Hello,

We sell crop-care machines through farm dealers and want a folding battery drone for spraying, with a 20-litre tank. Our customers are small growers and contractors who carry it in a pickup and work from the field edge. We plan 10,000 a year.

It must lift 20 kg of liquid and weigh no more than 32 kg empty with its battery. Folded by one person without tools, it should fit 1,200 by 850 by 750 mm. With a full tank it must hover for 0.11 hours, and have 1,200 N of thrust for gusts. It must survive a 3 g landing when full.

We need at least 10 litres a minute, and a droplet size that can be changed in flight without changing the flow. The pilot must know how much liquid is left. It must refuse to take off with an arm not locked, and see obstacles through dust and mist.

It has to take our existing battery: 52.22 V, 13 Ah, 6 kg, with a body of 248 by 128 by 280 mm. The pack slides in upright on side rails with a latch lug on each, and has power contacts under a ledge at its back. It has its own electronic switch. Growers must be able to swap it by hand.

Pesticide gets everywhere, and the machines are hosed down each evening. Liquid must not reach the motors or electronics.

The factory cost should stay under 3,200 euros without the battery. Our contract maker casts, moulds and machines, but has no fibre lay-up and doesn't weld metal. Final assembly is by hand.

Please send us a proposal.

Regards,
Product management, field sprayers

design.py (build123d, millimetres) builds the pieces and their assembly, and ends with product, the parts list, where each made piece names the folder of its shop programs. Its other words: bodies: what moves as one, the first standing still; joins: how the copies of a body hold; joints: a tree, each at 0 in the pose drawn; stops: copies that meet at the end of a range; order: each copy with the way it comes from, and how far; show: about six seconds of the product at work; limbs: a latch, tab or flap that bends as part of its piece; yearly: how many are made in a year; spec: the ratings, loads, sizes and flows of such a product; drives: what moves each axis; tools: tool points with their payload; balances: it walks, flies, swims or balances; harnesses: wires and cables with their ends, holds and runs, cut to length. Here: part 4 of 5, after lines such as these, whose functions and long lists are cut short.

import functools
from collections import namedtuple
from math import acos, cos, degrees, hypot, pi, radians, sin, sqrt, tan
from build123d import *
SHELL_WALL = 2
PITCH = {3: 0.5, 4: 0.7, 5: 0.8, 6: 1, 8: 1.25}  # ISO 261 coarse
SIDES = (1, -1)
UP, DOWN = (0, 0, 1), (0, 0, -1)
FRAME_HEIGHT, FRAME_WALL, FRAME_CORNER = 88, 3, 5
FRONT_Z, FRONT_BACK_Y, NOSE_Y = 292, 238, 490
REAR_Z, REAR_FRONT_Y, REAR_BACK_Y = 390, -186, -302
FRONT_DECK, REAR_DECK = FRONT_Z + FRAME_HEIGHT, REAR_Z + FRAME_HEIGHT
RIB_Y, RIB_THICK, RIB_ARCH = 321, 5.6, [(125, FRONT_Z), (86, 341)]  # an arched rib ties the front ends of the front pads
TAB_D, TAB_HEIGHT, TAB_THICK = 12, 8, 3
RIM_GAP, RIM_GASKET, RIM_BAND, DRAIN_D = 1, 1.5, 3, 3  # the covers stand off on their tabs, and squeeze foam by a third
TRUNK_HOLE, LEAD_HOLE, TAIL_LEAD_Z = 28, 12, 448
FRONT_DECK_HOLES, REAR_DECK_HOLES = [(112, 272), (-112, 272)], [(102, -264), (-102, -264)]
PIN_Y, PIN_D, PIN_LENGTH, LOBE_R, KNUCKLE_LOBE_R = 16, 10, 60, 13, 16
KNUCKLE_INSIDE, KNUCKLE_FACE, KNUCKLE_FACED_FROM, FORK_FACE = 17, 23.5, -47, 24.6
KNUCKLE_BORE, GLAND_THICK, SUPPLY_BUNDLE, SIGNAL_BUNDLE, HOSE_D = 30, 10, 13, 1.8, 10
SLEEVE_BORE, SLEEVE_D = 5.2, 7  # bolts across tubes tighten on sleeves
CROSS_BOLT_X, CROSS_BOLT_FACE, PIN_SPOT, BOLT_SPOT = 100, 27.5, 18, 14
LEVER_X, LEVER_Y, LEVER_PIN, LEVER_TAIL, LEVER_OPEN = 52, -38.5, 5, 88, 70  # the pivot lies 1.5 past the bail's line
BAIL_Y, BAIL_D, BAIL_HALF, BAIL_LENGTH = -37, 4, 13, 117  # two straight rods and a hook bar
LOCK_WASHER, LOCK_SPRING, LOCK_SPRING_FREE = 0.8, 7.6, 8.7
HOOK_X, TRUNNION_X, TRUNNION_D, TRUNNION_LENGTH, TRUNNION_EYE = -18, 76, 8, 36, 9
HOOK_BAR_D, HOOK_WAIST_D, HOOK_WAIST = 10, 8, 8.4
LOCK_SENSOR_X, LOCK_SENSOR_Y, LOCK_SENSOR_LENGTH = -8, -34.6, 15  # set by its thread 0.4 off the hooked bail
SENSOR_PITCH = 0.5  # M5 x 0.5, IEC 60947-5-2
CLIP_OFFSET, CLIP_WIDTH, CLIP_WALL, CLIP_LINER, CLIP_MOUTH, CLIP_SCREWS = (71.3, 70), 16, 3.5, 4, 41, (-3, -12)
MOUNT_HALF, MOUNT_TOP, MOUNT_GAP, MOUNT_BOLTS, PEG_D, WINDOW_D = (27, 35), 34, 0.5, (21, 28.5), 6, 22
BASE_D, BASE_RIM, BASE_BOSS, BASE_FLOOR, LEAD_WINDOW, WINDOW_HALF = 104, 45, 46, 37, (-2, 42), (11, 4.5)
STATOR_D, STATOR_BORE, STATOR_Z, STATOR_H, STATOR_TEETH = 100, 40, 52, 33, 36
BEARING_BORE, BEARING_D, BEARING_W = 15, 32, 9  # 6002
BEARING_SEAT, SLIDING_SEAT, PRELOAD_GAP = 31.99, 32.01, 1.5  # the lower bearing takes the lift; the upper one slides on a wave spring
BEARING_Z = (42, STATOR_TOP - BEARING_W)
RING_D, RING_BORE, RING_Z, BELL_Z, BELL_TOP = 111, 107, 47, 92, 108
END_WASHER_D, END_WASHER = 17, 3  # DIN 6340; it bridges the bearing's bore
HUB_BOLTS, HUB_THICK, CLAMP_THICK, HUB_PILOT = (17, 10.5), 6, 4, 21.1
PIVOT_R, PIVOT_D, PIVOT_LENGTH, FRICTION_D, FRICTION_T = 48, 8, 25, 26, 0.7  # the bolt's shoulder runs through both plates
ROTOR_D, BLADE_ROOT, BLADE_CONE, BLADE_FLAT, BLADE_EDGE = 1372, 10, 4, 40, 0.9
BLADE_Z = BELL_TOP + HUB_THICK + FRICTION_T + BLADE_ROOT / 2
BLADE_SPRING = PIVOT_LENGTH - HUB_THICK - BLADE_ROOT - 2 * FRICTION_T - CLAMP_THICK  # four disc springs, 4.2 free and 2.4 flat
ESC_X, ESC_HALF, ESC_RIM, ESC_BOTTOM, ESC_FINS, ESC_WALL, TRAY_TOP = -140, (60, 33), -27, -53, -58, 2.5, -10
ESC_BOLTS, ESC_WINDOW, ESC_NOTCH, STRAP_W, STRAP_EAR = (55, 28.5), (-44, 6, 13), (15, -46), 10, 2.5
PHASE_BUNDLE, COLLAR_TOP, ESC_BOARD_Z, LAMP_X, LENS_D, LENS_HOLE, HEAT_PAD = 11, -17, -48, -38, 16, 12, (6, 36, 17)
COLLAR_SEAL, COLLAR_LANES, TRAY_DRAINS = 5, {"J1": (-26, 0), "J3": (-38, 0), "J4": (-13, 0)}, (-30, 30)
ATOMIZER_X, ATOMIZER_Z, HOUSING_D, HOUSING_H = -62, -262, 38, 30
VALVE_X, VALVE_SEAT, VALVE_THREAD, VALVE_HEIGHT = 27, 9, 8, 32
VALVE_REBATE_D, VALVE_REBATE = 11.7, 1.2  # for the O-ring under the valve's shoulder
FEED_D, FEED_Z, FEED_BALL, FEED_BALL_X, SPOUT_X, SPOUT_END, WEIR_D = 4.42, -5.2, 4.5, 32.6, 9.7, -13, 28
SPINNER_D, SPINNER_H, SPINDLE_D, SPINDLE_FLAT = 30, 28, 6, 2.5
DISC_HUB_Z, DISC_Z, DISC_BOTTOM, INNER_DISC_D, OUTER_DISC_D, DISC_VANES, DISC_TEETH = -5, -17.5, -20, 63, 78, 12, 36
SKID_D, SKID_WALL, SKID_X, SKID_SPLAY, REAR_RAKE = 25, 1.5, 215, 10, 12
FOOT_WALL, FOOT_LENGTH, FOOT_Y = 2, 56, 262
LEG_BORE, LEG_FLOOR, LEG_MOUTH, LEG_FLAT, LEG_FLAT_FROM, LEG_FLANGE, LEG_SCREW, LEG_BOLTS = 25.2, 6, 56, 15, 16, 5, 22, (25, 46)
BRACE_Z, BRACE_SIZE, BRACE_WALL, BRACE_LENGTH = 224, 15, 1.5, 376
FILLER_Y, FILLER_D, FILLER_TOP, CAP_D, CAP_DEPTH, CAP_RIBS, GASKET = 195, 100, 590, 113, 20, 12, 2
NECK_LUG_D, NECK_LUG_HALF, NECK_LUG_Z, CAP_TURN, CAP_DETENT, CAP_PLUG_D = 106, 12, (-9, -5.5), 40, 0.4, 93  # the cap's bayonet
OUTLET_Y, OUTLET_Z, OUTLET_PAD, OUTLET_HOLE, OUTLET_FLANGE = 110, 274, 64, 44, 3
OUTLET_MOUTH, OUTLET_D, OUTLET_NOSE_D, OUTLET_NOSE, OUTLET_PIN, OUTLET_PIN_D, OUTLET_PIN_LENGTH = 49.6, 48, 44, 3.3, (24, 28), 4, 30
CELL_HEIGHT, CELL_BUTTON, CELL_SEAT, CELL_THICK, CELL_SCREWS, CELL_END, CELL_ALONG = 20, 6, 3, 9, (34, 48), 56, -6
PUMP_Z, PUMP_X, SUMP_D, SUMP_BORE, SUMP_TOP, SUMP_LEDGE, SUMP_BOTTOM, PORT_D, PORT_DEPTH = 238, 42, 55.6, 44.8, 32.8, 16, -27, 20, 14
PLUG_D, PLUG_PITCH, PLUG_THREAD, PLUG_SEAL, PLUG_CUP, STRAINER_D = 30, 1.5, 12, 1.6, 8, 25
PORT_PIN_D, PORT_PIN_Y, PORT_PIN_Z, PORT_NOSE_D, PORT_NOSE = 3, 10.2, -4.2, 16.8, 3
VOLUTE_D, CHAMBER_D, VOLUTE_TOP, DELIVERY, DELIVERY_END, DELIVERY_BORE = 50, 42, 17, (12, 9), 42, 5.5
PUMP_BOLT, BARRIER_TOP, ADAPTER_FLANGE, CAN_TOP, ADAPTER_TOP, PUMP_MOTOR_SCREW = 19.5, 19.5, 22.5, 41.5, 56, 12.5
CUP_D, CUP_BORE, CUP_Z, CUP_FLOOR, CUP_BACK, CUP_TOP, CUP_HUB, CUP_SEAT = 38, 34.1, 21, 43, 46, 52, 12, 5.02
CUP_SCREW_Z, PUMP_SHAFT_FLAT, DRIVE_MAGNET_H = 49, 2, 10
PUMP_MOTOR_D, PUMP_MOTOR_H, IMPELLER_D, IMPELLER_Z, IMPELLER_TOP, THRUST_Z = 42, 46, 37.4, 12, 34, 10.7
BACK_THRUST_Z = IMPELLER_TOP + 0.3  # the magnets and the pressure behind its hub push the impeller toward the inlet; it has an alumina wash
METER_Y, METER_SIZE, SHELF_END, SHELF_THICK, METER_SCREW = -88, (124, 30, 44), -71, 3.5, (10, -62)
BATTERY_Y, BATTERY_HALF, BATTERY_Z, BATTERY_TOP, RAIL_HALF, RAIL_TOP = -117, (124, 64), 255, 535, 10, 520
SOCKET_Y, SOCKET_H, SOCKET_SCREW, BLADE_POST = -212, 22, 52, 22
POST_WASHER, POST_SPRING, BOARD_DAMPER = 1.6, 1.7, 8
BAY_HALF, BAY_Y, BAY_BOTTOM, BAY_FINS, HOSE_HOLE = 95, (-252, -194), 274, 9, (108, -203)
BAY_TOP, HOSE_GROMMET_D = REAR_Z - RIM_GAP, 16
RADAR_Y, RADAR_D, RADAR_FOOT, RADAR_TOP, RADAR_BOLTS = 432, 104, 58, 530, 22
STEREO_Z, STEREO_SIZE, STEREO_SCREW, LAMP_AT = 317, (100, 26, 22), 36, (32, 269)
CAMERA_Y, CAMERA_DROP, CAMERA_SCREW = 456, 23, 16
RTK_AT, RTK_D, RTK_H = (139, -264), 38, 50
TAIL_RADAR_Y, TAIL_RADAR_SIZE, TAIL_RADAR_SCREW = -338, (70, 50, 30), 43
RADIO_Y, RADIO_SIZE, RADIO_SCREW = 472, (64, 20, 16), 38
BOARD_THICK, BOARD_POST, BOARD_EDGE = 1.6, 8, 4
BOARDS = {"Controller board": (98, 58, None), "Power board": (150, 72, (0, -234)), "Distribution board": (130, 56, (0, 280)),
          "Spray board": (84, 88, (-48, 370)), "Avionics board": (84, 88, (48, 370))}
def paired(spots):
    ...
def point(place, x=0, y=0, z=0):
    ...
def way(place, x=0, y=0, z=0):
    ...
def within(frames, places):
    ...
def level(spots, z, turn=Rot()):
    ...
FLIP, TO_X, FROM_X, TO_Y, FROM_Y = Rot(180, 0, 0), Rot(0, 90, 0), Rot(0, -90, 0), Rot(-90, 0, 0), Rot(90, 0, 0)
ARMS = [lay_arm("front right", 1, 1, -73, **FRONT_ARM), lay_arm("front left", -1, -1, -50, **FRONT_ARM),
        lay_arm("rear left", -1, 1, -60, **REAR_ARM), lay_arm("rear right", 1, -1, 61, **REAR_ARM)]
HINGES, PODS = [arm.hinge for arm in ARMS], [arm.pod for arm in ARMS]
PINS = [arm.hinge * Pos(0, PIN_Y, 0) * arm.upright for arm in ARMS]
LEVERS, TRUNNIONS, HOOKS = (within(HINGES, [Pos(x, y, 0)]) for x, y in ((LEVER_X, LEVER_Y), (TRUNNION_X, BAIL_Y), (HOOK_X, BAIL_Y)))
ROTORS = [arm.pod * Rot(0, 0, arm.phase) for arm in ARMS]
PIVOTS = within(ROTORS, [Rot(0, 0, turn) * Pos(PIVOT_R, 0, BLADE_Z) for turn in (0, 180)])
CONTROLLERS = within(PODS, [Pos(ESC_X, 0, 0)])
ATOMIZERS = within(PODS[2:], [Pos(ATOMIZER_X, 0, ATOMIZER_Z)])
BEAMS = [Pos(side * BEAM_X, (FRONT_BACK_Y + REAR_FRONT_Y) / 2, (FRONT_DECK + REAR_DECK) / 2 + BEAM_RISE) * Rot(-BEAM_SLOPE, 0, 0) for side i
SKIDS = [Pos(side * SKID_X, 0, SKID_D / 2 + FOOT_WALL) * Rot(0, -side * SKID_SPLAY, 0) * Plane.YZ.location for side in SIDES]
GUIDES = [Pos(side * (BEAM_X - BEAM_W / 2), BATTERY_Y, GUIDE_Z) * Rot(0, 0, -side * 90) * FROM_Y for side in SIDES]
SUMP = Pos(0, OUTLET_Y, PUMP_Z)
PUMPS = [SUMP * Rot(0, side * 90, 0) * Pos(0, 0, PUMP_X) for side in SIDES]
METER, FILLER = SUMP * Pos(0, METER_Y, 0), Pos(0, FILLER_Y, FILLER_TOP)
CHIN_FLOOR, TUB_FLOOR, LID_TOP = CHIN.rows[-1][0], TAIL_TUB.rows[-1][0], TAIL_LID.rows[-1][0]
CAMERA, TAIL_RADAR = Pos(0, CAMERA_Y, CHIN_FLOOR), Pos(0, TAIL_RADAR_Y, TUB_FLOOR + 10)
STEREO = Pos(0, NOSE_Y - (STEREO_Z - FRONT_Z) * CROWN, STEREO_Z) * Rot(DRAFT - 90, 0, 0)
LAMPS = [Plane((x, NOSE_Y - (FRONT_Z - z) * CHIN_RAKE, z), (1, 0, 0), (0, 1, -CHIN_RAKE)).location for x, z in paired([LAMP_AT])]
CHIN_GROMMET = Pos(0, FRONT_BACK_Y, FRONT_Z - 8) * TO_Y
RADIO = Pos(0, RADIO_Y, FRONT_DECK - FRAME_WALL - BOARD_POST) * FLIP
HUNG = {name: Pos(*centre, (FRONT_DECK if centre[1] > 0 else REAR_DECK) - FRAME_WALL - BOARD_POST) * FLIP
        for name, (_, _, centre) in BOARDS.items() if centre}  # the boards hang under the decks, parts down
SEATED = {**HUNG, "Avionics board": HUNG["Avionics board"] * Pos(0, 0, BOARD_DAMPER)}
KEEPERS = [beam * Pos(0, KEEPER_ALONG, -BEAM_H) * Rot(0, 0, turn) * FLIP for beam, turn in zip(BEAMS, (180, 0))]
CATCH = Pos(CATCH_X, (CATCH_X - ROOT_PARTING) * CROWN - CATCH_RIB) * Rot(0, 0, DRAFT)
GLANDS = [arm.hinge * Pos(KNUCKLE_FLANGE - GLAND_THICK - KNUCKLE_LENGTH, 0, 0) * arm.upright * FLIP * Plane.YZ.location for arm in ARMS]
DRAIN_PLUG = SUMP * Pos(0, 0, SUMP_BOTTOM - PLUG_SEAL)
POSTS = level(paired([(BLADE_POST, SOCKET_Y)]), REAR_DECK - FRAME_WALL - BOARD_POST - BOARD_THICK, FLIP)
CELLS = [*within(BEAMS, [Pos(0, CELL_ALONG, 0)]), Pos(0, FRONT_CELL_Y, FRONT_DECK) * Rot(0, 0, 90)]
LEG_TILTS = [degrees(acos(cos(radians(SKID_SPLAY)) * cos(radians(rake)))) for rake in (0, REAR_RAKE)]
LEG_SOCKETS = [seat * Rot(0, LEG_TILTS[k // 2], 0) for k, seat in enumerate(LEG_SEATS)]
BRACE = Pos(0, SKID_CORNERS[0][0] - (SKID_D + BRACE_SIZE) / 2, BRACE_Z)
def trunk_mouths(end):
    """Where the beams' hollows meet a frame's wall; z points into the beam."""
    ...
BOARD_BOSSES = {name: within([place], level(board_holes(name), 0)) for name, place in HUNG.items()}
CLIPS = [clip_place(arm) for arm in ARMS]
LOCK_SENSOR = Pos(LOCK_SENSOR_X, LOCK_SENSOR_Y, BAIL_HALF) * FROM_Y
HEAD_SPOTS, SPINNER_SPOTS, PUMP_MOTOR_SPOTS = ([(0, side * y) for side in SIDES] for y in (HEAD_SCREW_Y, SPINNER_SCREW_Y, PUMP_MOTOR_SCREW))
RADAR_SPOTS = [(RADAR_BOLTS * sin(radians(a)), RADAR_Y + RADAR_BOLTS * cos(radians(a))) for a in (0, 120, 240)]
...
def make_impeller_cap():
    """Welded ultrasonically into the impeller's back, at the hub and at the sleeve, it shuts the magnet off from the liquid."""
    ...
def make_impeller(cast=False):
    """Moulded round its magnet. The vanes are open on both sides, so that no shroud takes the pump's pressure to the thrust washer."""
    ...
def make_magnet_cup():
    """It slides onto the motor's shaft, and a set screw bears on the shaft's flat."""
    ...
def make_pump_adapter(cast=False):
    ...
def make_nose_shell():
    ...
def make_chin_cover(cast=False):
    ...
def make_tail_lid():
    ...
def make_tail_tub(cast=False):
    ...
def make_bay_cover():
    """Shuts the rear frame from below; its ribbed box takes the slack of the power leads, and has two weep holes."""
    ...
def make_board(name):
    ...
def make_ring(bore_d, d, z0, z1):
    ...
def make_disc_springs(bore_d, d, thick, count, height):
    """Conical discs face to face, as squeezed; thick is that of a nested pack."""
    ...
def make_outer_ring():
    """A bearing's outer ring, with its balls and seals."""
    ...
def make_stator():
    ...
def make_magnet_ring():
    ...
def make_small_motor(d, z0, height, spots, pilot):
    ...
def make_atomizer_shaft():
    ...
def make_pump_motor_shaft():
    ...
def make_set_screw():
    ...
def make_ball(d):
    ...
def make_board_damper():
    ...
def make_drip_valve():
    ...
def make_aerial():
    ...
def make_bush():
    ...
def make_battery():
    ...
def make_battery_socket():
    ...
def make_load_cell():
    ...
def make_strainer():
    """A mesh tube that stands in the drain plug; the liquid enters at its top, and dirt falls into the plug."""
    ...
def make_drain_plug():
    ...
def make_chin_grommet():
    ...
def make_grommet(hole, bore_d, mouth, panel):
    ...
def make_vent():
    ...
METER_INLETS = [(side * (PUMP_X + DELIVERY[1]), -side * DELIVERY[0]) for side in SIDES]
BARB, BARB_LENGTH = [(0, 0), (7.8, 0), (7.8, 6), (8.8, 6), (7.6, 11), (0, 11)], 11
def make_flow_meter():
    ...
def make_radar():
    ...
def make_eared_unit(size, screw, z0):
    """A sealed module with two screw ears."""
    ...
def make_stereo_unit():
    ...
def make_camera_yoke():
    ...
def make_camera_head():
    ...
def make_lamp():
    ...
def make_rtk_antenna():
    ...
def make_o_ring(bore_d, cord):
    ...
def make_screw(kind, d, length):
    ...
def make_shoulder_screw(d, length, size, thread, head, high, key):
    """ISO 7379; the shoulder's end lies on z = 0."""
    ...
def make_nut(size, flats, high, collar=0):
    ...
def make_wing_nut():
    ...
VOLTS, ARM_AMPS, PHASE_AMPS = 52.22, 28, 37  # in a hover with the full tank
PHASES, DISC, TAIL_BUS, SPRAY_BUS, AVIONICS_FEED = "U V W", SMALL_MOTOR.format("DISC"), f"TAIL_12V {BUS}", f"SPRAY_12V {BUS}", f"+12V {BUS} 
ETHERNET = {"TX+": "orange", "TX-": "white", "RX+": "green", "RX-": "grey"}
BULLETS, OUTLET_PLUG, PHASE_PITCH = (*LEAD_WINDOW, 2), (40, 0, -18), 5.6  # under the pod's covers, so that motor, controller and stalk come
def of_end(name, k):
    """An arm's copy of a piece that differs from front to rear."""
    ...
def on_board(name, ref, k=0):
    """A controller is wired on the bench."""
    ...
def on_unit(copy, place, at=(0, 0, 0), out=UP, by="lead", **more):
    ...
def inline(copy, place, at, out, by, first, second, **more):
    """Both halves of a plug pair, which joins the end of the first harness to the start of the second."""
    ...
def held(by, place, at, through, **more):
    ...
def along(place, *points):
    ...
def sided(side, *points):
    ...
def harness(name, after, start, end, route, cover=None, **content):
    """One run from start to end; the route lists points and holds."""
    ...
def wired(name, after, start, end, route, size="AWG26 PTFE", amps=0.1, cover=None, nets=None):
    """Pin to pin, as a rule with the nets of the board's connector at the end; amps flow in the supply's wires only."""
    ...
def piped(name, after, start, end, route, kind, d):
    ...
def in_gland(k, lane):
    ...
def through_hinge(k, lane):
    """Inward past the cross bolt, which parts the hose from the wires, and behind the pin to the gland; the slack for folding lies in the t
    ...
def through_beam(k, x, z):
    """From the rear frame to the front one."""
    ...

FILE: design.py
def arm_harnesses(k):
    arm, n, front = ARMS[k], k + 1, k < 2
    name, side, pod, boom, esc = arm.name.capitalize(), arm.side, arm.pod, f"@{arm.name} boom", CONTROLLERS[k]
    hub, supply, bus = ("Distribution", f"J{3 + k}", f"J{5 + k}") if front else ("Power", f"J{5 - k}", f"J{9 - k}")
    sealed = {ref: held(of_end("collar seal", k), esc, (*spot, COLLAR_TOP - COLLAR_SEAL / 2), UP, after=of_end("collar seal", k)) for ref, spot in COLLAR_LANES.items()}
    supply_way = sided(side, (105, 274, 312), (66, 290, 302), (46, 292, 318)) if front else sided(side, (108, -228, 412), (72, -242, 402), (52, -242, 416))
    bus_way = sided(side, (105, 285, 325), (75, 300, 330), (59, 293, 345)) if front else sided(side, (110, -240, 425), (82, -256, 428), (68, -247, 444))
    lock_way = [(side * 112, 280, 335), *([(80, 300, 330), (76, 332, 332)] if side > 0 else [(-66, RIB_Y, 320), (10, 366, 327)])] if front else sided(side, (112, -250, 445), (60, -264, 445))
    lock_plug = on_board("Avionics", f"J{9 + k}") if front else on_board("Power", f"J{11 - k}")
    bullets = inline(f"Motor mount-{2 * n - 1}", pod, BULLETS, UP, "bullet", f"{name} motor", f"{name} phases", row=way(pod, 1), pitch=8, mm2=6, amps=100,
                     after=f"@{arm.name} controller")  # 5.5 mm gold bullets
    phases = [*along(pod, (-12, 38, -38), (-36, 22, -38), (-50, 8, -35), (-66, 0, -34)),
              held(f"Controller grommet-{n}", esc, (ESC_HALF[0] - 1, 0, ESC_RIM - PHASE_BUNDLE / 2), (-1, 0, 0))]
    listed = [
        wired(f"{name} supply", boom, on_board("Controller", "J1", k), on_board(hub, supply),
              [sealed["J1"], *along(esc, (-33, -2, -2), (-52, -4, 3), (-130, -3, -4)), *through_hinge(k, "supply"), *supply_way], "AWG8 silicone",
              ARM_AMPS + 3 * (not front), "braid"),
        wired(f"{name} bus", boom, on_board("Controller", "J3", k), on_board(hub, bus),
              [sealed["J3"], *along(esc, (-52, 3, -11), (-110, 10, -10)), *through_hinge(k, "bus"), *bus_way], cover="twisted"),
        wired(f"{name} motor", f"Stator-{n}", on_unit(f"Stator-{n}", pod, (*LEAD_WINDOW, STATOR_Z - 4), DOWN, row=way(pod, 1), pitch=PHASE_PITCH),
              bullets[0], [], "AWG10 silicone", PHASE_AMPS, nets=PHASES),
        wired(f"{name} phases", f"@{arm.name} controller", bullets[1], on_board("Controller", "J2", k), phases, "AWG10 silicone", PHASE_AMPS),
        wired(f"{name} lock", "Avionics board-1", on_unit(f"Lock sensor-{n}", arm.hinge, (LOCK_SENSOR_X - 2.5, LOCK_SENSOR_Y + LOCK_SENSOR_LENGTH - 2, BAIL_HALF), (-1, 0, 0)),
              lock_plug, [in_gland(k, "lock"), *lock_way], amps=0.02, cover="twisted")]
    if front:
        socket = on_unit("Radio module-1", RADIO, (side * 22, 0, RADIO_SIZE[2]), by="U.FL", row=[1, 0, 0], exit=[0, -1, 0])
        route = [*along(pod, (0, 0, -12), (-25, 0, 12), (-260, 0, 12)), *through_hinge(k, "hose"), *sided(side, (105, 280, 338), (84, RIB_Y, 324), (70, 425, 335), (24, 452, 350))]
        return [*listed, piped(f"{name} aerial", boom, on_unit(f"Radio aerial-{n}", pod, (0, 0, -MOUNT_TOP)), socket, route, "RG178 coax", SIGNAL_BUNDLE)]
    high, stalk = METER_INLETS[side < 0][1], f"@stalk {k - 1}"
    plugs = inline(f"{name} tube-1", pod, OUTLET_PLUG, (0, -1, 0), "M8 4", f"{name} atomizer", f"{name} outlet", after=stalk)
    lead = along(pod, (ATOMIZER_X, 0, -212), (-40, 0, -177), (-8, -3, -142), (0, -8, -40), (4, -8, -18), (18, -11, -6), (35, -13, 0), (41, -32, 2), (44, -48, -9))
    outlet = [*along(pod, (44, 48, -9), (41, 32, 2), (35, 13, 0), (5, 13, -6), (-40, 8, -12)), *along(esc, (10, 2, -8), (-8, 0, -8)), sealed["J4"]]
    hose = [*along(pod, (ATOMIZER_X + VALVE_X, 0, -200), (-20, 0, -172), (2, 0, -130), (4, 1, -25), (-8, 0, 3), (-40, 0, 13), (-260, 0, 12)), *through_hinge(k, "hose"),
            *sided(side, (122, -207, 428)), held(f"Hose grommet-{1 + (side < 0)}", Pos(), (side * HOSE_HOLE[0], HOSE_HOLE[1], BAY_TOP - TAB_THICK / 2), DOWN),
            *sided(side, (116, -198, 330), (146, -130, 255), (146, -30, 240), (110, 20, PUMP_Z + high))]
    return [*listed,
            wired(f"{name} atomizer", stalk, on_unit(f"Atomizer motor-{k - 1}", ATOMIZERS[k - 2], (0, 0, SPINNER_H)), plugs[0], lead, "AWG24 PTFE", 2.9, "twisted", DISC),
            wired(f"{name} outlet", f"@{arm.name} controller", plugs[1], on_board("Controller", "J4", k), outlet, "AWG24 PTFE", 2.9, "twisted"),
            piped(f"{name} hose", "@pump set", on_unit(f"Drip valve-{k - 1}", ATOMIZERS[k - 2], (VALVE_X, 0, VALVE_SEAT + VALVE_HEIGHT), by="fitting"),
                  on_unit("Flow meter-1", METER, (side * (METER_SIZE[0] / 2 + BARB_LENGTH), 0, high), (side, 0, 0), "fitting"), hose, "black PU hose 10x7", HOSE_D)]

def side_harnesses(k):
    side, n, name = SIDES[k], k + 1, ("Right", "Left")[k]
    (hole_x, hole_y), lane = FRONT_DECK_HOLES[k], -6.7 * side
    trunk = [(62 - 20 * k, -213, 416), (92 - 8 * k, -208 + 6 * k, 424 - 22 * k), (128 - 6 * k, -212 + 10 * k, 456 - 6 * k), *through_beam(0, 0, -lane),
             (120, 264 - 12 * k, 356 - 14 * k), (72 - 10 * k, 263 - 8 * k, 316 - 14 * k), (46 - 20 * k, 265, 320)]
    taped = held("tape", BEAMS[k], (0, 180, 1.6), (0, 1, 0), on=f"{name} beam-1")
    cell = [taped, (side * 128, 255, 388), (hole_x + side, hole_y - 1, 385), (hole_x, hole_y + 1, 368), (side * 84, 312, 332), *([(0, 326, 324)] if side > 0 else []), (-88, 343 + 16 * k, 342)]
    coax = [*sided(side, (128, -264, 485), (104, -264, 485), (101, -266, 466)), *([(80, -282, 456), (-80, -282, 456)] if side > 0 else []), (-118, -235, 464),
            *through_beam(1, 3 * side, 5), (-115, 262, 330), (-60, 316, 292), (60, 326 + 10 * k, 318), (83, 338 + 26 * k, 350)]
    return [wired(f"Trunk {n}", "Avionics board-1", on_board("Power", f"J{4 + k}"), on_board("Distribution", f"J{n}"), trunk, "AWG8 silicone", ARM_AMPS + 2, "braid"),
            wired(f"{name} load cell", "Avionics board-1", on_unit(f"Load cell-{n}", CELLS[k], (0, CELL_END, 4), (0, 1, 0)), on_board("Spray", f"J{6 + k}"), cell, amps=0.02, cover="twisted"),
            piped(f"{name} antenna", "@lid", on_unit(f"Positioning antenna-{n}", Pos(side * RTK_AT[0], RTK_AT[1], LID_TOP - 7), out=DOWN),
                  {**on_board("Avionics", f"J{11 + k}"), "exit": [0, -1, 0]}, coax, "1.13 coax", 1.13),
            wired(f"{name} pump", "@pump set", on_unit(f"Pump motor-{n}", PUMPS[k], (0, PUMP_MOTOR_D / 2, ADAPTER_TOP + 12), (0, 1, 0)), on_board("Spray", f"J{3 + k}"),
                  [*sided(side, (70, 185, 255), (12, 222, 282)), held("Chin grommet-1", CHIN_GROMMET, (side * 8, 0, 3), UP), (-17 - 17 * k, 343, 300)], "AWG22 silicone", 1.9, "sleeve"),
            wired(f"{name} lamp", "@pump set", on_unit(f"Spot lamp-{n}", LAMPS[k], (0, 0, -9), DOWN), on_board("Avionics", f"J{7 + k}"), [(side * 45, 420, 268), (35 + side * 25, 393, 300)], amps=0.25)]


def unit_leads():
    early, late = "Avionics board-1", "@pump set"
    return [
        wired("Avionics feed", early, on_board("Distribution", "J7"), on_board("Avionics", "J1"), [(16, 304, 332), (20, 338, 328)], "AWG22 silicone", 1.5),
        wired("Spray bus", early, on_board("Distribution", "J8"), on_board("Spray", "J2"), [(-11, 305, 336), (-21, 338, 336)], amps=0.2),
        wired("Spray feed", early, on_board("Distribution", "J9"), on_board("Spray", "J1"), [(-28, 303, 330), (-41, 333, 330)], "AWG18 silicone", 3.8),
        wired("Tail bus", early, on_board("Power", "J11"), on_board("Avionics", "J2"),
              [(-68, -215, 446), (-125, -208, 458), *through_beam(1, 0, -5), (-112, 256, 335), (-60, 310, 285), (8, 353, 316)], amps=0.4, cover="sleeve"),
        wired("Front load cell", early, on_unit("Load cell-3", CELLS[2], (0, CELL_END, 4), (0, 1, 0)), on_board("Spray", "J8"),
              [(-90, 260, 387), (-110, 273, 385), (-111, 274, 368), (-88, RIB_Y, 328), (-92, 376, 340)], amps=0.02, cover="twisted"),
        wired("Main radar", early, on_unit("Main radar-1", Pos(0, RADAR_Y, FRONT_DECK), out=DOWN), on_board("Avionics", "J3"), [(0, 425, 340), (4, 388, 330)], amps=1),
        wired("Stereo cameras", early, on_unit("Stereo cameras-1", STEREO, out=DOWN), on_board("Avionics", "J4"), [(6, 450, 318), (21, 414, 329)], amps=0.25),
        wired("Radio module", early, on_unit("Radio module-1", RADIO, (0, 0, RADIO_SIZE[2]), by="JST GH 4", row=[1, 0, 0]), on_board("Avionics", "J6"),
              [(6, 462, 332), (43, 414, 333)], amps=0.42),
        wired("Tail radar", "@tub", on_unit("Tail radar-1", TAIL_RADAR, (0, 8, TAIL_RADAR_SIZE[2] - 16)), on_board("Power", "J10"),
              [(0, -322, 444), (0, REAR_BACK_Y, TAIL_LEAD_Z), (0, -272, 445)], amps=0.35, cover="sleeve"),
        wired("Flow meter", late, on_unit("Flow meter-1", METER, (32, METER_SIZE[1] / 2, 15), (0, 1, 0)), on_board("Spray", "J5"),
              [(34, OUTLET_Y, 260), (22, 175, 266), (0, 222, 284), held("Chin grommet-1", CHIN_GROMMET, (0, 0, 3), UP), (-10, 358, 305)], cover="sleeve"),
        wired("Pilot camera", late, on_unit("Camera yoke-1", CAMERA, (2.5, 0, 0)), on_board("Avionics", "J5"), [(3, 448, 275), (20, 390, 280), (34, 404, 320)], amps=0.25),
        harness("Video", late, on_unit("Camera yoke-1", CAMERA, (-2.5, 0, 0)),
                on_unit("Radio module-1", RADIO, (-12, 0, RADIO_SIZE[2]), by="JST GH 4", row=[1, 0, 0], keyed="label"), [(-5, 450, 272), (-40, 410, 295), (-16, 462, 325)],
                cables=[{"kind": "2x2x0.08 twisted-pair Ethernet cable", "d": 3, "from": "a", "to": "b",
                         "cores": [[net, str(n), str(n), colour, 0.02] for n, (net, colour) in enumerate(ETHERNET.items(), 1)]}]),
        wired("Battery bus", early, on_unit("Battery socket-1", Pos(0, SOCKET_Y, REAR_DECK + RIM_GAP), out=DOWN), on_board("Power", "J12"),
              [(4, -224, 471), (19, -268, 471), (20, -279, 459), (20, -269, 447)], amps=0.02, cover="twisted")]


# Rails
#   VBAT        52 V (58.8 V charged) from the battery's electronic switch, 115 A in a hover and 400 A for seconds. The switch is the stop for all drives:
#               the pack's button opens it, or the flight computer by "Battery bus", which also brings it charge, current, cell voltages and temperature.
#               The power board feeds the rear arms, and two trunks feed the distribution board and the front arms. All chips on it are 100 V parts.
#   VSPRAY      52 V, fused at 7 A, from the distribution board to the spray board.
#   Four 12 V rails come from 1 A converters on the distribution board. Where leads share one, each branch has a fuse.
#   +12V        0.9 A, for cameras, lock sensors and the tail.
#   RADAR_12V   1 A at most, for the main radar.
#   WORK_12V    0.7 A, for the lamps and the spray board.
#   FLIGHT_12V  0.5 A, for flight computer and radio alone; with the lamps off, WORK_12V stands in for it through a diode.
#   Each controller makes its own gate supply, and each board steps its own 3.3 V down.
# Drivers, inputs and their cables
#   rotor motors     the arm's controller board, by "phases" and "motor"; it limits to 106 A, is fed by "supply" and told by "bus" (CAN). No brakes or encoders.
#   atomizer motors  drivers built in; the rear controllers' 4 A outlets, by "outlet" and "atomizer".
#   pump motors      drivers built in; the spray board's 3 A outlets, by "pump". It also reads the load cells and the flow meter.
#   lock sensors, radars, cameras, lamps, radio and positioning antennas: the avionics board, by leads of their names; those aft by "Tail bus".
#   The pilot camera's stream goes straight to the radio, by "Video" (100 Mbit/s Ethernet).
HARNESSES = [*(h for k in range(4) for h in arm_harnesses(k)), *(h for k in range(2) for h in side_harnesses(k)), *unit_leads()]


# ---------------------------------------------------------------- assembly

def copies(piece, frames, *places):
    return [place * piece for place in within(frames, places or [Pos()])]


def screws(name):
    return copies(make_screw(*SCREWS[name][:3]), SCREWS[name].places)


def sleeves(name, grip):
    return copies(make_ring(SLEEVE_BORE, SLEEVE_D, -grip, 0), SCREWS[name].places)


def under(name, grip):
    """Where the nuts of these bolts stand."""
    return within(SCREWS[name].places, [Pos(0, 0, -grip) * FLIP])


if __name__ == "__main__":
    locknut, panel_nut = make_nut(5, 8, 4.7, 6.2), make_nut(12, 17, 3)
    rod_ends, rod_stops = ([Pos(-d / 2, 0, side * BAIL_HALF) * FROM_X for side in SIDES] for d in (HOOK_BAR_D, TRUNNION_D))
    bearing_places, under_hub = [Pos(0, 0, z) for z in BEARING_Z], Pos(0, 0, BELL_TOP - BLADE_Z)
    assembly = Compound(children=[
        make_front_frame(),  # Front frame-1
        make_rear_frame(),  # Rear frame-1
        *copies(make_grommet(LEAD_HOLE, 4.4, 10, FRAME_WALL), level(FRONT_DECK_HOLES, FRONT_DECK) + level(REAR_DECK_HOLES, REAR_DECK)),  # Deck grommet
        *copies(make_gasket("beam"), trunk_mouths(1) + trunk_mouths(-1)),  # Beam gasket
        BEAMS[0] * make_side_beam(0),  # Right beam-1
        BEAMS[1] * make_side_beam(1),  # Left beam-1
        *screws("Beam screw"),  # Beam screw
        *copies(make_leg_socket(LEG_TILTS[0]), LEG_SOCKETS[:2]),  # Front leg socket
        *copies(make_leg_socket(LEG_TILTS[1]), LEG_SOCKETS[2:]),  # Rear leg socket
        *screws("Leg screw"),  # Leg screw
        SKIDS[0] * make_skid(0),  # Right skid-1
        SKIDS[1] * make_skid(1),  # Left skid-1
        *sleeves("Leg bolt", 2 * LEG_FLAT),  # Leg sleeve
        *screws("Leg bolt"),  # Leg bolt
        *copies(locknut, under("Leg bolt", 2 * LEG_FLAT)),  # Leg nut
        *copies(make_foot(), SKIDS, Pos(FOOT_Y, 0), Pos(-FOOT_Y, 0)),  # Foot
        BRACE * make_cross_brace(),  # Cross brace-1
        *sleeves("Brace bolt", SKID_D + BRACE_SIZE),  # Brace sleeve
        *screws("Brace bolt"),  # Brace bolt
        *copies(locknut, under("Brace bolt", SKID_D + BRACE_SIZE)),  # Brace nut
        *copies(make_hinge_knuckle(), HINGES),  # Hinge knuckle
        *screws("Knuckle screw"),  # Knuckle screw
        *copies(make_hinge_gland(False), GLANDS[:2]),  # Front hinge gland
        *copies(make_hinge_gland(True), GLANDS[2:]),  # Rear hinge gland
        *copies(make_bush(), PINS, Pos(0, 0, KNUCKLE_FACE), Pos(0, 0, -KNUCKLE_FACE) * FLIP),  # Hinge bush
        *copies(make_ring(0, 5, -LOCK_SENSOR_LENGTH, 0), HINGES, LOCK_SENSOR),  # Lock sensor
        *copies(make_arm_root(), HINGES),  # Arm root
        *copies(make_shoulder_screw(PIN_D, PIN_LENGTH, 8, 13, 16, 7, 5), PINS, Pos(0, 0, -PIN_LENGTH / 2)),  # Hinge pin
        *copies(make_ring(8.4, 16, 0, 1.6), PINS, Pos(0, 0, -PIN_LENGTH / 2) * FLIP),  # Hinge washer
        *copies(make_nut(8, 13, 6.8, 9.2), PINS, Pos(0, 0, -PIN_LENGTH / 2 - 1.6) * FLIP),  # Hinge nut
        PODS[0] * make_arm_tube(ARMS[0]),  # Front right tube-1
        PODS[1] * make_arm_tube(ARMS[1]),  # Front left tube-1
        PODS[2] * make_arm_tube(ARMS[2]),  # Rear left tube-1
        PODS[3] * make_arm_tube(ARMS[3]),  # Rear right tube-1
        *sleeves("Cross bolt", 2 * CROSS_BOLT_FACE),  # Cross sleeve
        *screws("Cross bolt"),  # Cross bolt
        *copies(locknut, under("Cross bolt", 2 * CROSS_BOLT_FACE)),  # Cross nut
        *copies(make_lock_lever(), LEVERS),  # Lock lever
        *copies(make_ring(0, LEVER_PIN, 0, 16), LEVERS, Pos(0, 0, -8)),  # Lever pin
        *copies(make_lock_bar(TRUNNION_D, TRUNNION_HOLES), TRUNNIONS),  # Lock trunnion
        *copies(make_hook_bar(), HOOKS),  # Hook bar
        *copies(make_ring(0, BAIL_D, -BAIL_LENGTH, 0), HOOKS, *rod_ends),  # Lock rod
        *copies(make_ring(4.3, 9, 0, LOCK_WASHER), TRUNNIONS, *ROD_SEATS),  # Lock washer
        *copies(make_disc_springs(4.2, 10, 1.2, 6, LOCK_SPRING), within(TRUNNIONS, ROD_SEATS), Pos(0, 0, LOCK_WASHER)),  # Lock spring
        *copies(make_nut(4, 7, 3.2, 5), within(TRUNNIONS, ROD_SEATS), Pos(0, 0, LOCK_WASHER + LOCK_SPRING)),  # Adjusting nut
        *copies(make_nut(4, 7, 3.2, 5), within(TRUNNIONS, rod_stops), Pos(0, 0, LOCK_SPRING_FREE - LOCK_SPRING)),  # Stop nut
        *copies(make_lever_catch(), HINGES, CATCH),  # Lever catch
        *screws("Catch screw"),  # Catch screw
        *copies(make_arm_clip(), CLIPS),  # Arm clip
        *copies(make_clip_liner(), CLIPS, Pos(*CLIP_OFFSET)),  # Clip liner
        *screws("Clip screw"),  # Clip screw
        *copies(make_motor_mount(), PODS, Pos(), FLIP),  # Motor mount
        *screws("Motor screw"),  # Motor screw
        *copies(make_motor_base(), PODS),  # Motor base
        *copies(make_stator(), PODS),  # Stator
        *copies(make_outer_ring(), PODS, *bearing_places),  # Bearing outer ring
        *copies(make_ring(BEARING_BORE, 20.4, 0, BEARING_W), PODS, *bearing_places),  # Bearing inner ring
        *copies(make_bearing_spacer(), PODS, Pos(0, 0, BEARING_Z[0] + BEARING_W)),  # Bearing spacer
        *copies(make_ring(26.5, BEARING_D - 0.4, -PRELOAD_GAP, 0), PODS, bearing_places[1]),  # Bearing spring
        *copies(make_motor_grommet(), PODS, Pos(*LEAD_WINDOW, BASE_FLOOR)),  # Motor grommet
        *copies(make_motor_bell(), ROTORS),  # Motor bell
        *copies(make_rotor_ring(), ROTORS),  # Rotor ring
        *copies(make_magnet_ring(), ROTORS),  # Rotor magnets
        *copies(make_motor_shaft(), ROTORS),  # Motor shaft
        *copies(make_ring(6.4, END_WASHER_D, 0, END_WASHER), ROTORS, Pos(0, 0, BEARING_Z[0]) * FLIP),  # Shaft washer
        *screws("Shaft screw"),  # Shaft screw
        *copies(make_hub_plate(), ROTORS, Pos(0, 0, BELL_TOP)),  # Hub plate
        *screws("Hub screw"),  # Hub screw
        *copies(make_blade(1), PIVOTS[0:2] + PIVOTS[4:6]),  # Anticlockwise blade
        *copies(make_blade(-1), PIVOTS[2:4] + PIVOTS[6:8]),  # Clockwise blade
        *copies(make_ring(PIVOT_D + 0.2, FRICTION_D, 0, FRICTION_T), PIVOTS, Pos(0, 0, -BLADE_ROOT / 2 - FRICTION_T), Pos(0, 0, BLADE_ROOT / 2)),  # Friction washer
        *copies(make_clamp_plate(), ROTORS, Pos(0, 0, BLADE_Z + BLADE_ROOT / 2 + FRICTION_T)),  # Clamp plate
        *copies(make_shoulder_screw(PIVOT_D, PIVOT_LENGTH, 6, 11, 13, 5.5, 4), PIVOTS, under_hub),  # Blade bolt
        *copies(make_disc_springs(8.2, 16, 0.6, 4, BLADE_SPRING), PIVOTS, Pos(0, 0, BLADE_ROOT / 2 + FRICTION_T + CLAMP_THICK)),  # Blade spring
        *copies(make_ring(6.4, 12, 0, 1.6), PIVOTS, under_hub * FLIP),  # Blade washer
        *copies(make_nut(6, 10, 5.2, 7), PIVOTS, under_hub * Pos(0, 0, -1.6) * FLIP),  # Blade nut
        *copies(make_pod_cover(1), PODS),  # Left pod cover
        *copies(make_pod_cover(-1), PODS),  # Right pod cover
        *screws("Pod screw"),  # Pod screw
        *copies(make_controller_case(), CONTROLLERS),  # Controller case
        *copies(prism(oblong(*HEAT_PAD[:2], -HEAT_PAD[2], HEAT_PAD[2]), ESC_BOARD_Z - 3, ESC_BOARD_Z, 0), CONTROLLERS),  # Thermal pad
        *copies(make_board("Controller board"), CONTROLLERS, Pos(0, 0, ESC_BOARD_Z)),  # Controller board
        *screws("Controller screw"),  # Controller screw
        *copies(make_lamp_lens(), CONTROLLERS, Pos(LAMP_X, 0, ESC_BOTTOM)),  # Lamp lens
        *copies(make_controller_grommet(), CONTROLLERS, Pos(ESC_HALF[0] - 1, 0, ESC_RIM) * ALONG_X),  # Controller grommet
        *copies(make_controller_tray(), CONTROLLERS),  # Controller tray
        *copies(make_collar_seal(False), CONTROLLERS[:2], Pos(0, 0, COLLAR_TOP - COLLAR_SEAL)),  # Front collar seal
        *copies(make_collar_seal(True), CONTROLLERS[2:], Pos(0, 0, COLLAR_TOP - COLLAR_SEAL)),  # Rear collar seal
        *copies(make_controller_strap(), CONTROLLERS, Pos(ESC_BOLTS[0], 0), Pos(-ESC_BOLTS[0], 0)),  # Controller strap
        *screws("Strap screw"),  # Strap screw
        *copies(make_aerial(), PODS[:2]),  # Radio aerial
        *copies(make_stalk_half(1), PODS[2:]),  # Left stalk half
        *copies(make_stalk_half(-1), PODS[2:]),  # Right stalk half
        *screws("Stalk screw"),  # Stalk screw
        *screws("Hanger screw"),  # Hanger screw
        *copies(make_feed_head(), ATOMIZERS),  # Feed head
        *copies(make_ball(FEED_BALL), ATOMIZERS, Pos(FEED_BALL_X, 0, FEED_Z) * TO_X),  # Feed ball
        *screws("Head screw"),  # Head screw
        *copies(make_small_motor(SPINNER_D, 0, SPINNER_H, SPINNER_SPOTS, 9.8), ATOMIZERS),  # Atomizer motor
        *copies(make_atomizer_shaft(), ATOMIZERS),  # Atomizer motor shaft
        *screws("Atomizer motor screw"),  # Atomizer motor screw
        *copies(make_o_ring(8, 1.5), ATOMIZERS, Pos(VALVE_X, 0, VALVE_SEAT - VALVE_REBATE / 2)),  # Valve O-ring
        *copies(make_drip_valve(), ATOMIZERS, Pos(VALVE_X, 0, VALVE_SEAT)),  # Drip valve
        *copies(make_inner_disc(), ATOMIZERS),  # Inner disc
        *copies(make_outer_disc(), ATOMIZERS),  # Outer disc
        *copies(make_ring(5.3, 10, 0, 0.5), ATOMIZERS, Pos(0, 0, DISC_BOTTOM) * FLIP),  # Disc spring
        *copies(make_wing_nut(), ATOMIZERS, Pos(0, 0, DISC_BOTTOM - 0.5) * FLIP),  # Wing nut
        *copies(make_load_cell(), CELLS),  # Load cell
        *screws("Cell screw"),  # Cell screw
        make_tank(),  # Tank-1
        SUMP * make_tank_outlet(),  # Tank outlet-1
        *copies(make_tank_keeper(), KEEPERS),  # Tank keeper
        *screws("Keeper screw"),  # Keeper screw
        FILLER * make_ring(CAP_PLUG_D, FILLER_D, 0, GASKET + 1),  # Cap gasket-1
        FILLER * make_tank_cap(),  # Tank cap-1
        FILLER * make_vent(),  # Cap vent-1
        SUMP * Pos(0, 0, SUMP_LEDGE + OUTLET_NOSE / 2) * make_o_ring(OUTLET_NOSE_D - 0.5, 2.5),  # Outlet O-ring-1
        *copies(make_ring(2.4, OUTLET_PIN_D, -OUTLET_PIN_LENGTH, 0), [SUMP], *OUTLET_PINS),  # Outlet pin
        SUMP * make_strainer(),  # Strainer-1
        DRAIN_PLUG * make_ring(PLUG_D, 37, 0, 2),  # Drain seal-1
        DRAIN_PLUG * make_drain_plug(),  # Drain plug-1
        SUMP * make_sump(),  # Sump-1
        *copies(make_o_ring(17, 2), PUMPS, Pos(0, 0, PORT_NOSE / 2 - PORT_DEPTH)),  # Inlet O-ring
        *copies(make_ring(1.8, PORT_PIN_D, -20, 0), PUMPS, *PORT_PINS),  # Port pin
        *copies(make_pump_volute(), PUMPS),  # Pump volute
        *copies(make_o_ring(CHAMBER_D, 1.5), PUMPS, Pos(0, 0, VOLUTE_TOP - 0.6)),  # Pump O-ring
        *copies(make_pump_barrier(), PUMPS),  # Pump barrier
        *copies(make_pump_spindle(), PUMPS),  # Pump spindle
        *copies(make_ring(4.2, 8, 0, 1), PUMPS, Pos(0, 0, THRUST_Z), Pos(0, 0, BACK_THRUST_Z)),  # Thrust washer
        *copies(make_impeller(), PUMPS),  # Impeller
        *copies(make_impeller_magnet(), PUMPS),  # Impeller magnet
        *copies(make_impeller_cap(), PUMPS),  # Impeller cap
        *copies(make_ring(27, CUP_BORE - 0.1, CUP_Z, CUP_Z + DRIVE_MAGNET_H), PUMPS),  # Drive magnet
        *copies(make_magnet_cup(), PUMPS),  # Magnet cup
        *copies(make_set_screw(), PUMPS, Pos(PUMP_SHAFT_FLAT + 4, 0, CUP_SCREW_Z) * TO_X),  # Cup screw
        *copies(make_pump_adapter(), PUMPS),  # Pump adapter
        *screws("Pump screw"),  # Pump screw
        *copies(make_small_motor(PUMP_MOTOR_D, ADAPTER_TOP, PUMP_MOTOR_H, PUMP_MOTOR_SPOTS, 14), PUMPS),  # Pump motor
        *copies(make_pump_motor_shaft(), PUMPS),  # Pump motor shaft
        *screws("Pump motor screw"),  # Pump motor screw
        METER * make_flow_meter(),  # Flow meter-1
        *copies(make_ring(7.6, 12, 0, 42), PUMPS, DELIVERY_AXIS * Pos(0, 0, DELIVERY_END - BARB_LENGTH)),  # Pump hose
        *copies(make_ring(11.6, 12.8, 0, 5), PUMPS, *(DELIVERY_AXIS * Pos(0, 0, DELIVERY_END + z) for z in (-10.5, 25.5))),  # Hose clamp
        *screws("Meter screw"),  # Meter screw
        *copies(make_battery_guide(), GUIDES),  # Battery guide
        *screws("Guide screw"),  # Guide screw
        Pos(0, SOCKET_Y, REAR_DECK) * make_gasket("socket"),  # Socket gasket-1
        Pos(0, SOCKET_Y, REAR_DECK) * make_battery_socket(),  # Battery socket-1
        *screws("Socket screw"),  # Socket screw
        Pos(0, BATTERY_Y, 0) * make_battery(),  # Battery-1
        HUNG["Power board"] * make_board("Power board"),  # Power board-1
        HUNG["Distribution board"] * make_board("Distribution board"),  # Distribution board-1
        HUNG["Spray board"] * make_board("Spray board"),  # Spray board-1
        *copies(make_board_damper(), BOARD_BOSSES["Avionics board"]),  # Board damper
        SEATED["Avionics board"] * make_board("Avionics board"),  # Avionics board-1
        *screws("Board screw"),  # Board screw
        *copies(make_ring(6.4, 16, 0, POST_WASHER), POSTS),  # Post washer
        *copies(make_disc_springs(6.4, 14, 1.5, 1, POST_SPRING), POSTS, Pos(0, 0, POST_WASHER)),  # Post spring
        *screws("Post screw"),  # Post screw
        RADIO * make_eared_unit(RADIO_SIZE, RADIO_SCREW, 0),  # Radio module-1
        *screws("Radio screw"),  # Radio screw
        Pos(0, RADAR_Y, FRONT_DECK) * make_radar(),  # Main radar-1
        *screws("Radar screw"),  # Radar screw
        STEREO * make_stereo_unit(),  # Stereo cameras-1
        *screws("Stereo screw"),  # Stereo screw
        make_nose_shell(),  # Nose shell-1
        *screws("Nose screw"),  # Nose screw
        CHIN_GROMMET * make_chin_grommet(),  # Chin grommet-1
        Pos(0, 0, FRONT_Z) * Rot(0, 180, 0) * make_gasket("chin"),  # Chin gasket-1
        make_chin_cover(),  # Chin cover-1
        *screws("Chin screw"),  # Chin screw
        CAMERA * make_camera_yoke(),  # Camera yoke-1
        CAMERA * Pos(0, 0, -CAMERA_DROP) * make_camera_head(),  # Camera head-1
        *screws("Camera screw"),  # Camera screw
        *copies(make_lamp(), LAMPS),  # Spot lamp
        *copies(panel_nut, LAMPS, Pos(0, 0, -SHELL_WALL) * FLIP),  # Lamp nut
        Pos(0, 0, REAR_Z) * Rot(0, 180, 0) * make_gasket("bay"),  # Bay gasket-1
        make_bay_cover(),  # Bay cover-1
        *copies(make_grommet(HOSE_GROMMET_D, HOSE_D, HOSE_D + 0.5, TAB_THICK), level(paired([HOSE_HOLE]), BAY_TOP)),  # Hose grommet
        *screws("Bay screw"),  # Bay screw
        make_tail_lid(),  # Tail lid-1
        *screws("Lid screw"),  # Lid screw
        *copies(make_rtk_antenna(), level(paired([RTK_AT]), LID_TOP)),  # Positioning antenna
        *copies(panel_nut, level(paired([RTK_AT]), LID_TOP - SHELL_WALL, FLIP)),  # Antenna nut
        make_tail_tub(),  # Tail tub-1
        *screws("Tub screw"),  # Tub screw

        TAIL_RADAR * make_eared_unit(TAIL_RADAR_SIZE, TAIL_RADAR_SCREW, -16),  # Tail radar-1
        *screws("Tail radar screw"),  # Tail radar screw
    ])


# ---------------------------------------------------------------- product

CAST, NYLON, WETTED, BLACK, GREY, POWDER = "aluminium A380", "PA6-GF30", "PP-GF30", "#202124 plastic", "#7d8186 plastic", "#26272a paint"
MADE = {
    (CAST, POWDER): ["Front frame", "Rear frame", "Front leg socket", "Rear leg socket", "Hinge knuckle", "Arm root", "Lock lever", "Motor mount",
                     "Motor base", "Motor bell", "Controller case"],
    ("aluminium 6061-T6", POWDER): ["Right beam", "Left beam", "Cross brace", "Hub plate", "Clamp plate", "Right skid", "Left skid"],
    ("mild steel S235", POWDER): ["Rotor ring"],
    ("free-cutting steel 11SMnPb30", "zinc steel"): ["Magnet cup"],
    ("stainless steel 303", "stainless steel"): ["Motor shaft", "Bearing spacer"],
    ("stainless steel 420", "stainless steel"): ["Lock trunnion", "Hook bar"],
    (NYLON, BLACK): ["Anticlockwise blade", "Clockwise blade",
                     "Controller tray", "Controller strap", "Left stalk half", "Right stalk half", "Pump adapter", "Arm clip", "Tank keeper"],
    ("PA6", BLACK): ["Left pod cover", "Right pod cover", "Battery guide", "Lever catch"],
    ("acetal (POM)", BLACK): ["Feed head", "Inner disc", "Outer disc"],
    (WETTED, BLACK): ["Sump", "Pump volute", "Pump barrier", "Impeller", "Impeller cap"],
    ("PP", BLACK): ["Tank cap"],
    ("HDPE", "#c9cbc6 plastic"): ["Tank", "Tank outlet"],
    ("PC", "clear"): ["Lamp lens"],
    ("ASA", GREY): ["Nose shell", "Tail lid", "Tail tub"],
    ("ASA", "#393b3f plastic"): ["Chin cover"],
    ("PA6-GF30 V0", BLACK): ["Bay cover"],
    ("rubber EPDM", "black rubber"): ["Foot", "Clip liner", "Controller grommet", "Motor grommet", "Front hinge gland", "Rear hinge gland",
                                      "Front collar seal", "Rear collar seal"],
    ("foam", "black rubber"): ["Beam gasket", "Socket gasket", "Chin gasket", "Bay gasket"],
    ("FR4", "green"): list(BOARDS),
}
STANDARD = {"Leg nut": "ISO7040 M5", "Brace nut": "ISO7040 M5", "Cross nut": "ISO7040 M5", "Hinge nut": "ISO7040 M8", "Adjusting nut": "ISO10511 M4",
            "Stop nut": "ISO10511 M4", "Lock rod": f"ROD M{BAIL_D}x{BAIL_LENGTH}", "Hinge washer": "ISO7089 M8", "Blade nut": "ISO7040 M6",
            "Blade washer": "ISO7089 M6", "Lock washer": "ISO7089 M4", "Cup screw": "ISO4026 M3x4", "Outlet O-ring": "ORING 43.5x2.5",
            "Bearing outer ring": "BEARING 6002", "Bearing inner ring": "BEARING 6002",
            "Disc spring": "DIN137 M5", "Wing nut": "DIN315 M5", "Inlet O-ring": "ORING 17x2", "Pump O-ring": "ORING 42x1.5", "Valve O-ring": "ORING 8x1.5",
            **{name: f"{s.kind} {'M' * (s.kind != 'TAPPING')}{s.d}x{s.length}" for name, s in SCREWS.items()}}


def thread(male, d, pitch, z0, z1, x=0, y=0, on=Pos()):
    return {"male": male, "d": d, "pitch": pitch, "from": point(on, x, y, z0), "to": point(on, x, y, z1)}


def sockets(spots, size, z0, z1):
    return [thread(False, size, PITCH[size], z0, z1, x, y) for x, y in spots]


def unit(name, grams, finish=BLACK, material="plastic", threads=()):
    return {"bought": name, "grams": grams, "finish": finish, "material": material, **({"threads": list(threads)} if threads else {})}


MOTOR_KIT = "frameless brushless outrunner motor 100 x 33, 48 KV, 52 V 4000 W, windings resin-coated, magnets and steel sealed"
SPINNER, PUMP_MOTOR = "sealed brushless motor 30 x 28 with driver, 52 V 150 W", "sealed brushless motor 42 x 46 with driver, 52 V 100 W"
GIMBAL, PANEL_NUT = "pilot camera with tilt servo and Ethernet video, 12 V 3 W", unit("panel nut M12x1, 17 across flats", 3, "brass", "brass", [thread(False, 12, 1, 0, 3)])
BOUGHT = {
    **{f"{arm.name.capitalize()} tube": unit(f"carbon fibre tube 45 x 2, cut and drilled, {arm.name}", round(0.38 * arm.length), "#1b1c1e plastic", "carbon fibre")
       for arm in ARMS},
    "Hinge bush": unit("flanged composite bush 10 x 12 x 7, flange 18", 2.9, "tin-plated steel", "mild steel strip with sintered bronze and PTFE lining"),
    "Lever pin": unit("hardened dowel pin 5 m6 x 16, steel, ISO 8734", 2.5, "ground steel", "hardened steel, 60 HRC"),
    "Hinge pin": unit("shoulder screw 10 x 60, M8, ISO 7379, stainless", 51, "stainless steel", "stainless steel", [thread(True, 8, 1.25, 0, -13)]),
    "Blade bolt": unit("shoulder screw 8 x 25, M6, ISO 7379, 12.9, zinc flake", 17.5, "zinc steel", "alloy steel 12.9", [thread(True, 6, 1, 0, -11)]),
    "Lock sensor": unit("inductive proximity sensor M5x0.5, 15 long, range 1.5, 12 V, NPN, angled lead", 2, "stainless steel", "stainless steel",
                        [thread(True, 5, SENSOR_PITCH, 0, -LOCK_SENSOR_LENGTH)]),
    "Stator": unit(MOTOR_KIT, 820, "copper", "electrical steel and copper"),
    "Rotor magnets": unit(MOTOR_KIT, 210, "nickel", "NdFeB"),
    **{f"{name} sleeve": unit(f"spacer sleeve {SLEEVE_BORE} x {SLEEVE_D} x {length:g}, stainless", round(0.136 * length, 1), "stainless steel", "stainless steel")
       for name, length in (("Cross", 2 * CROSS_BOLT_FACE), ("Leg", 2 * LEG_FLAT), ("Brace", SKID_D + BRACE_SIZE))},
    "Deck grommet": unit("rubber lip grommet for a 12 mm hole, 3 mm panel", 1, "black rubber", "rubber EPDM"),
    "Hose grommet": unit("rubber grommet for a 16 mm hole, 16 x 10, 3 mm panel", 1.4, "black rubber", "rubber EPDM"),
    "Lock spring": unit("disc springs 10 x 4.2 x 0.6, stainless, stack of six nested pairs, 8.7 free, 950 N at 7.6", 3.6, "stainless steel", "stainless spring steel"),
    "Blade spring": unit("disc springs 16 x 8.2 x 0.6, stainless, stack of four, 4.2 free, 220 N at 3.6", 2.8, "stainless steel", "stainless spring steel"),
    "Bearing spring": unit("wave spring washer for a 32 mm bearing seat, 3 free, 100 N at 1.5", 0.8, "stainless steel", "stainless spring steel"),
    "Post washer": unit("tinned brass washer 6.4 x 16 x 1.6", 2.3, "tin-plated steel", "brass"),
    "Post spring": unit("conical spring washer DIN 6796 M6, 2 free", 1.4, "zinc steel", "spring steel"),
    "Board damper": unit("rubber buffer mount 7 x 8 M3, stud and tapped hole", 1.5, "black rubber", "silicone on steel",
                         [thread(True, 3, PITCH[3], 0, -4.5), *sockets(AXIS, 3, BOARD_DAMPER, BOARD_DAMPER - 5)]),
    "Feed ball": unit("stainless steel ball 4.5", 0.4, "stainless steel", "stainless steel 316"),
    "Shaft washer": unit("heavy washer DIN 6340 6.4 x 17 x 3, hardened", 4.6, "zinc steel", "hardened steel, 350 HV"),
    "Friction washer": unit("ptfe washer 8.2 x 26 x 0.7", 1, "white plastic", "PTFE"),
    "Thermal pad": unit("thermal pad 30 x 34 x 3, 5 W/mK, self-adhesive", 8, "grey rubber", "silicone"),
    "Radio aerial": unit("flanged dipole aerial 2.4 and 5.8 GHz", 30),
    "Atomizer motor": unit(SPINNER, 80, POWDER, "aluminium", sockets(SPINNER_SPOTS, 3, 0, 7)),
    "Atomizer motor shaft": unit(SPINNER, 9, "stainless steel", "stainless steel", [thread(True, 5, 0.8, DISC_BOTTOM + 0.4, DISC_BOTTOM - 9)]),
    "Drip valve": unit("anti-drip check valve M8, barb 8, FKM seat", 6, material="PP", threads=[thread(True, 8, 1.25, 0, -VALVE_THREAD)]),
    "Load cell": unit("potted beam load cell 50 kg", 25, "aluminium", "aluminium"),
    "Cap gasket": unit("closed-cell EPDM foam gasket 93 x 100 x 3", 1, "black rubber", "foam"),
    "Cap vent": unit("umbrella vent valve 20", 1, "black rubber", "rubber FKM"),
    "Strainer": unit("strainer tube 25 x 44, 50 mesh stainless on a PP frame", 6, material="PP"),
    "Drain plug": unit("screw plug M30x1.5 with collar, PP", 12, material="PP", threads=[thread(True, PLUG_D, PLUG_PITCH, 0, PLUG_THREAD)]),
    "Drain seal": unit("flat sealing ring 30 x 37 x 2, FKM", 1.4, "black rubber", "rubber FKM"),
    "Outlet pin": unit("coiled spring pin 4 x 30, stainless", 1.8, "stainless steel", "stainless steel"),
    "Chin grommet": unit("split three-way cable grommet 32 x 16", 3, "black rubber", "rubber EPDM"),
    "Pump hose": unit("rubber hose 12 x 8, 42 long", 4, "black rubber", "rubber FKM"),
    "Hose clamp": unit("stepless hose clip 12, stainless", 0.9, "stainless steel", "stainless steel"),
    "Port pin": unit("coiled spring pin 3 x 20, stainless", 0.7, "stainless steel", "stainless steel"),
    "Pump spindle": unit("alumina rod 4 x 33.5", 1.6, "white plastic", "ceramic"),
    "Thrust washer": unit("alumina washer 4.2 x 8 x 1", 0.15, "white plastic", "ceramic"),
    "Impeller magnet": unit("four-pole ring magnet 18 x 8 x 12, epoxy coated", 18, material="NdFeB"),
    "Drive magnet": unit("four-pole ring magnet 34 x 27 x 10", 25, "nickel", "NdFeB"),
    "Pump motor": unit(PUMP_MOTOR, 205, POWDER, "aluminium", sockets(PUMP_MOTOR_SPOTS, 3, ADAPTER_TOP, ADAPTER_TOP + 7)),
    "Pump motor shaft": unit(PUMP_MOTOR, 5, "stainless steel", "stainless steel"),
    "Flow meter": unit("two-channel electromagnetic flow meter, 12 V, 12 l/min", 160, threads=sockets(paired([(METER_SCREW[0], METER_SCREW[1] - METER_Y)]), 4, 0, 8)),
    "Battery socket": unit("blade battery connector, 2 floating poles 60 V 320 A, 3 signal contacts on a lead", 140,
                           threads=sockets(paired([(BLADE_POST, 0)]), 6, -FRAME_WALL - BOARD_POST, 0)),
    "Battery": unit("lithium battery pack 14S, 52.22 V 13 Ah, with protection board, thermistor, CAN charge gauge and electronic switch", 6000, "#34363a plastic"),
    "Radio module": unit("control and video radio module with Ethernet port, 2.4 and 5.8 GHz, 12 V 5 W", 45, "aluminium", "aluminium"),
    "Main radar": unit("all-round phased-array radar, 12 V 12 W", 520, GREY, threads=sockets([(x, y - RADAR_Y) for x, y in RADAR_SPOTS], 4, 0, 10)),
    "Tail radar": unit("rear and downward radar, 12 V 4 W", 120),
    "Stereo cameras": unit("stereo vision unit with depth processor, CAN, 12 V 3 W", 80, threads=sockets(paired([(STEREO_SCREW, 0)]), 3, 0, 7)),
    "Camera yoke": unit(GIMBAL, 40, threads=sockets(paired([(CAMERA_SCREW, 0)]), 3, 0, -5.5)),
    "Camera head": unit(GIMBAL, 35),
    "Spot lamp": unit("LED spot lamp M12, 12 V 3 W", 14, "clear", threads=[thread(True, 12, 1, 0, -9)]),
    "Positioning antenna": unit("helical RTK antenna, M12 stud", 40, GREY, threads=[thread(True, 12, 1, 0, -7)]),
    "Lamp nut": PANEL_NUT,
    "Antenna nut": PANEL_NUT,
}
PIECES = {**{name: {"folder": name.lower().replace(" ", "_"), "material": material, "finish": finish} for (material, finish), names in MADE.items() for name in names},
          **{name: {"bought": size} for name, size in STANDARD.items()}, **BOUGHT}


def one(name, k=0):
    return f"{name}-{k + 1}"


def some(name, count, k=0):
    """The kth batch of so many copies."""
    return [one(name, k * count + n) for n in range(count)]


def each(k, counts):
    return [copy for name, count in counts.items() for copy in some(name, count, k)]


def tube_of(k):
    return one(f"{ARMS[k].name.capitalize()} tube")


def blade_of(k, n):
    return one("Anticlockwise blade" if ARMS[k].spin > 0 else "Clockwise blade", k // 2 * 2 + n)


def hinge(name, on, place, **more):
    return {"name": name, "type": "hinge", "on": on, "moves": name, "at": point(place), "axis": way(place, z=1), **more}


def put(names, come=UP, frame=Pos(), travel=60):
    return {"put": [names] if isinstance(names, str) else names, "from": way(frame, *come), "travel": travel}


def lead_in(names, frame, *moves):
    """A step of several straight moves in a frame, from the place outward."""
    return {"put": [names] if isinstance(names, str) else names, "path": [point(Pos(-frame.position) * frame, *move) for move in moves]}


def drive_in(name, count=None, k=0):
    """Steps for a batch of screws, those that point the same way together."""
    places, steps = SCREWS[name].places, {}
    for n in range(k * count, (k + 1) * count) if count else range(len(places)):
        steps.setdefault(tuple(way(places[n], z=1)), []).append(one(name, n))
    return [put(names, come, travel=SCREWS[name].length + (20 if name == "Hub screw" else 4)) for come, names in steps.items()]
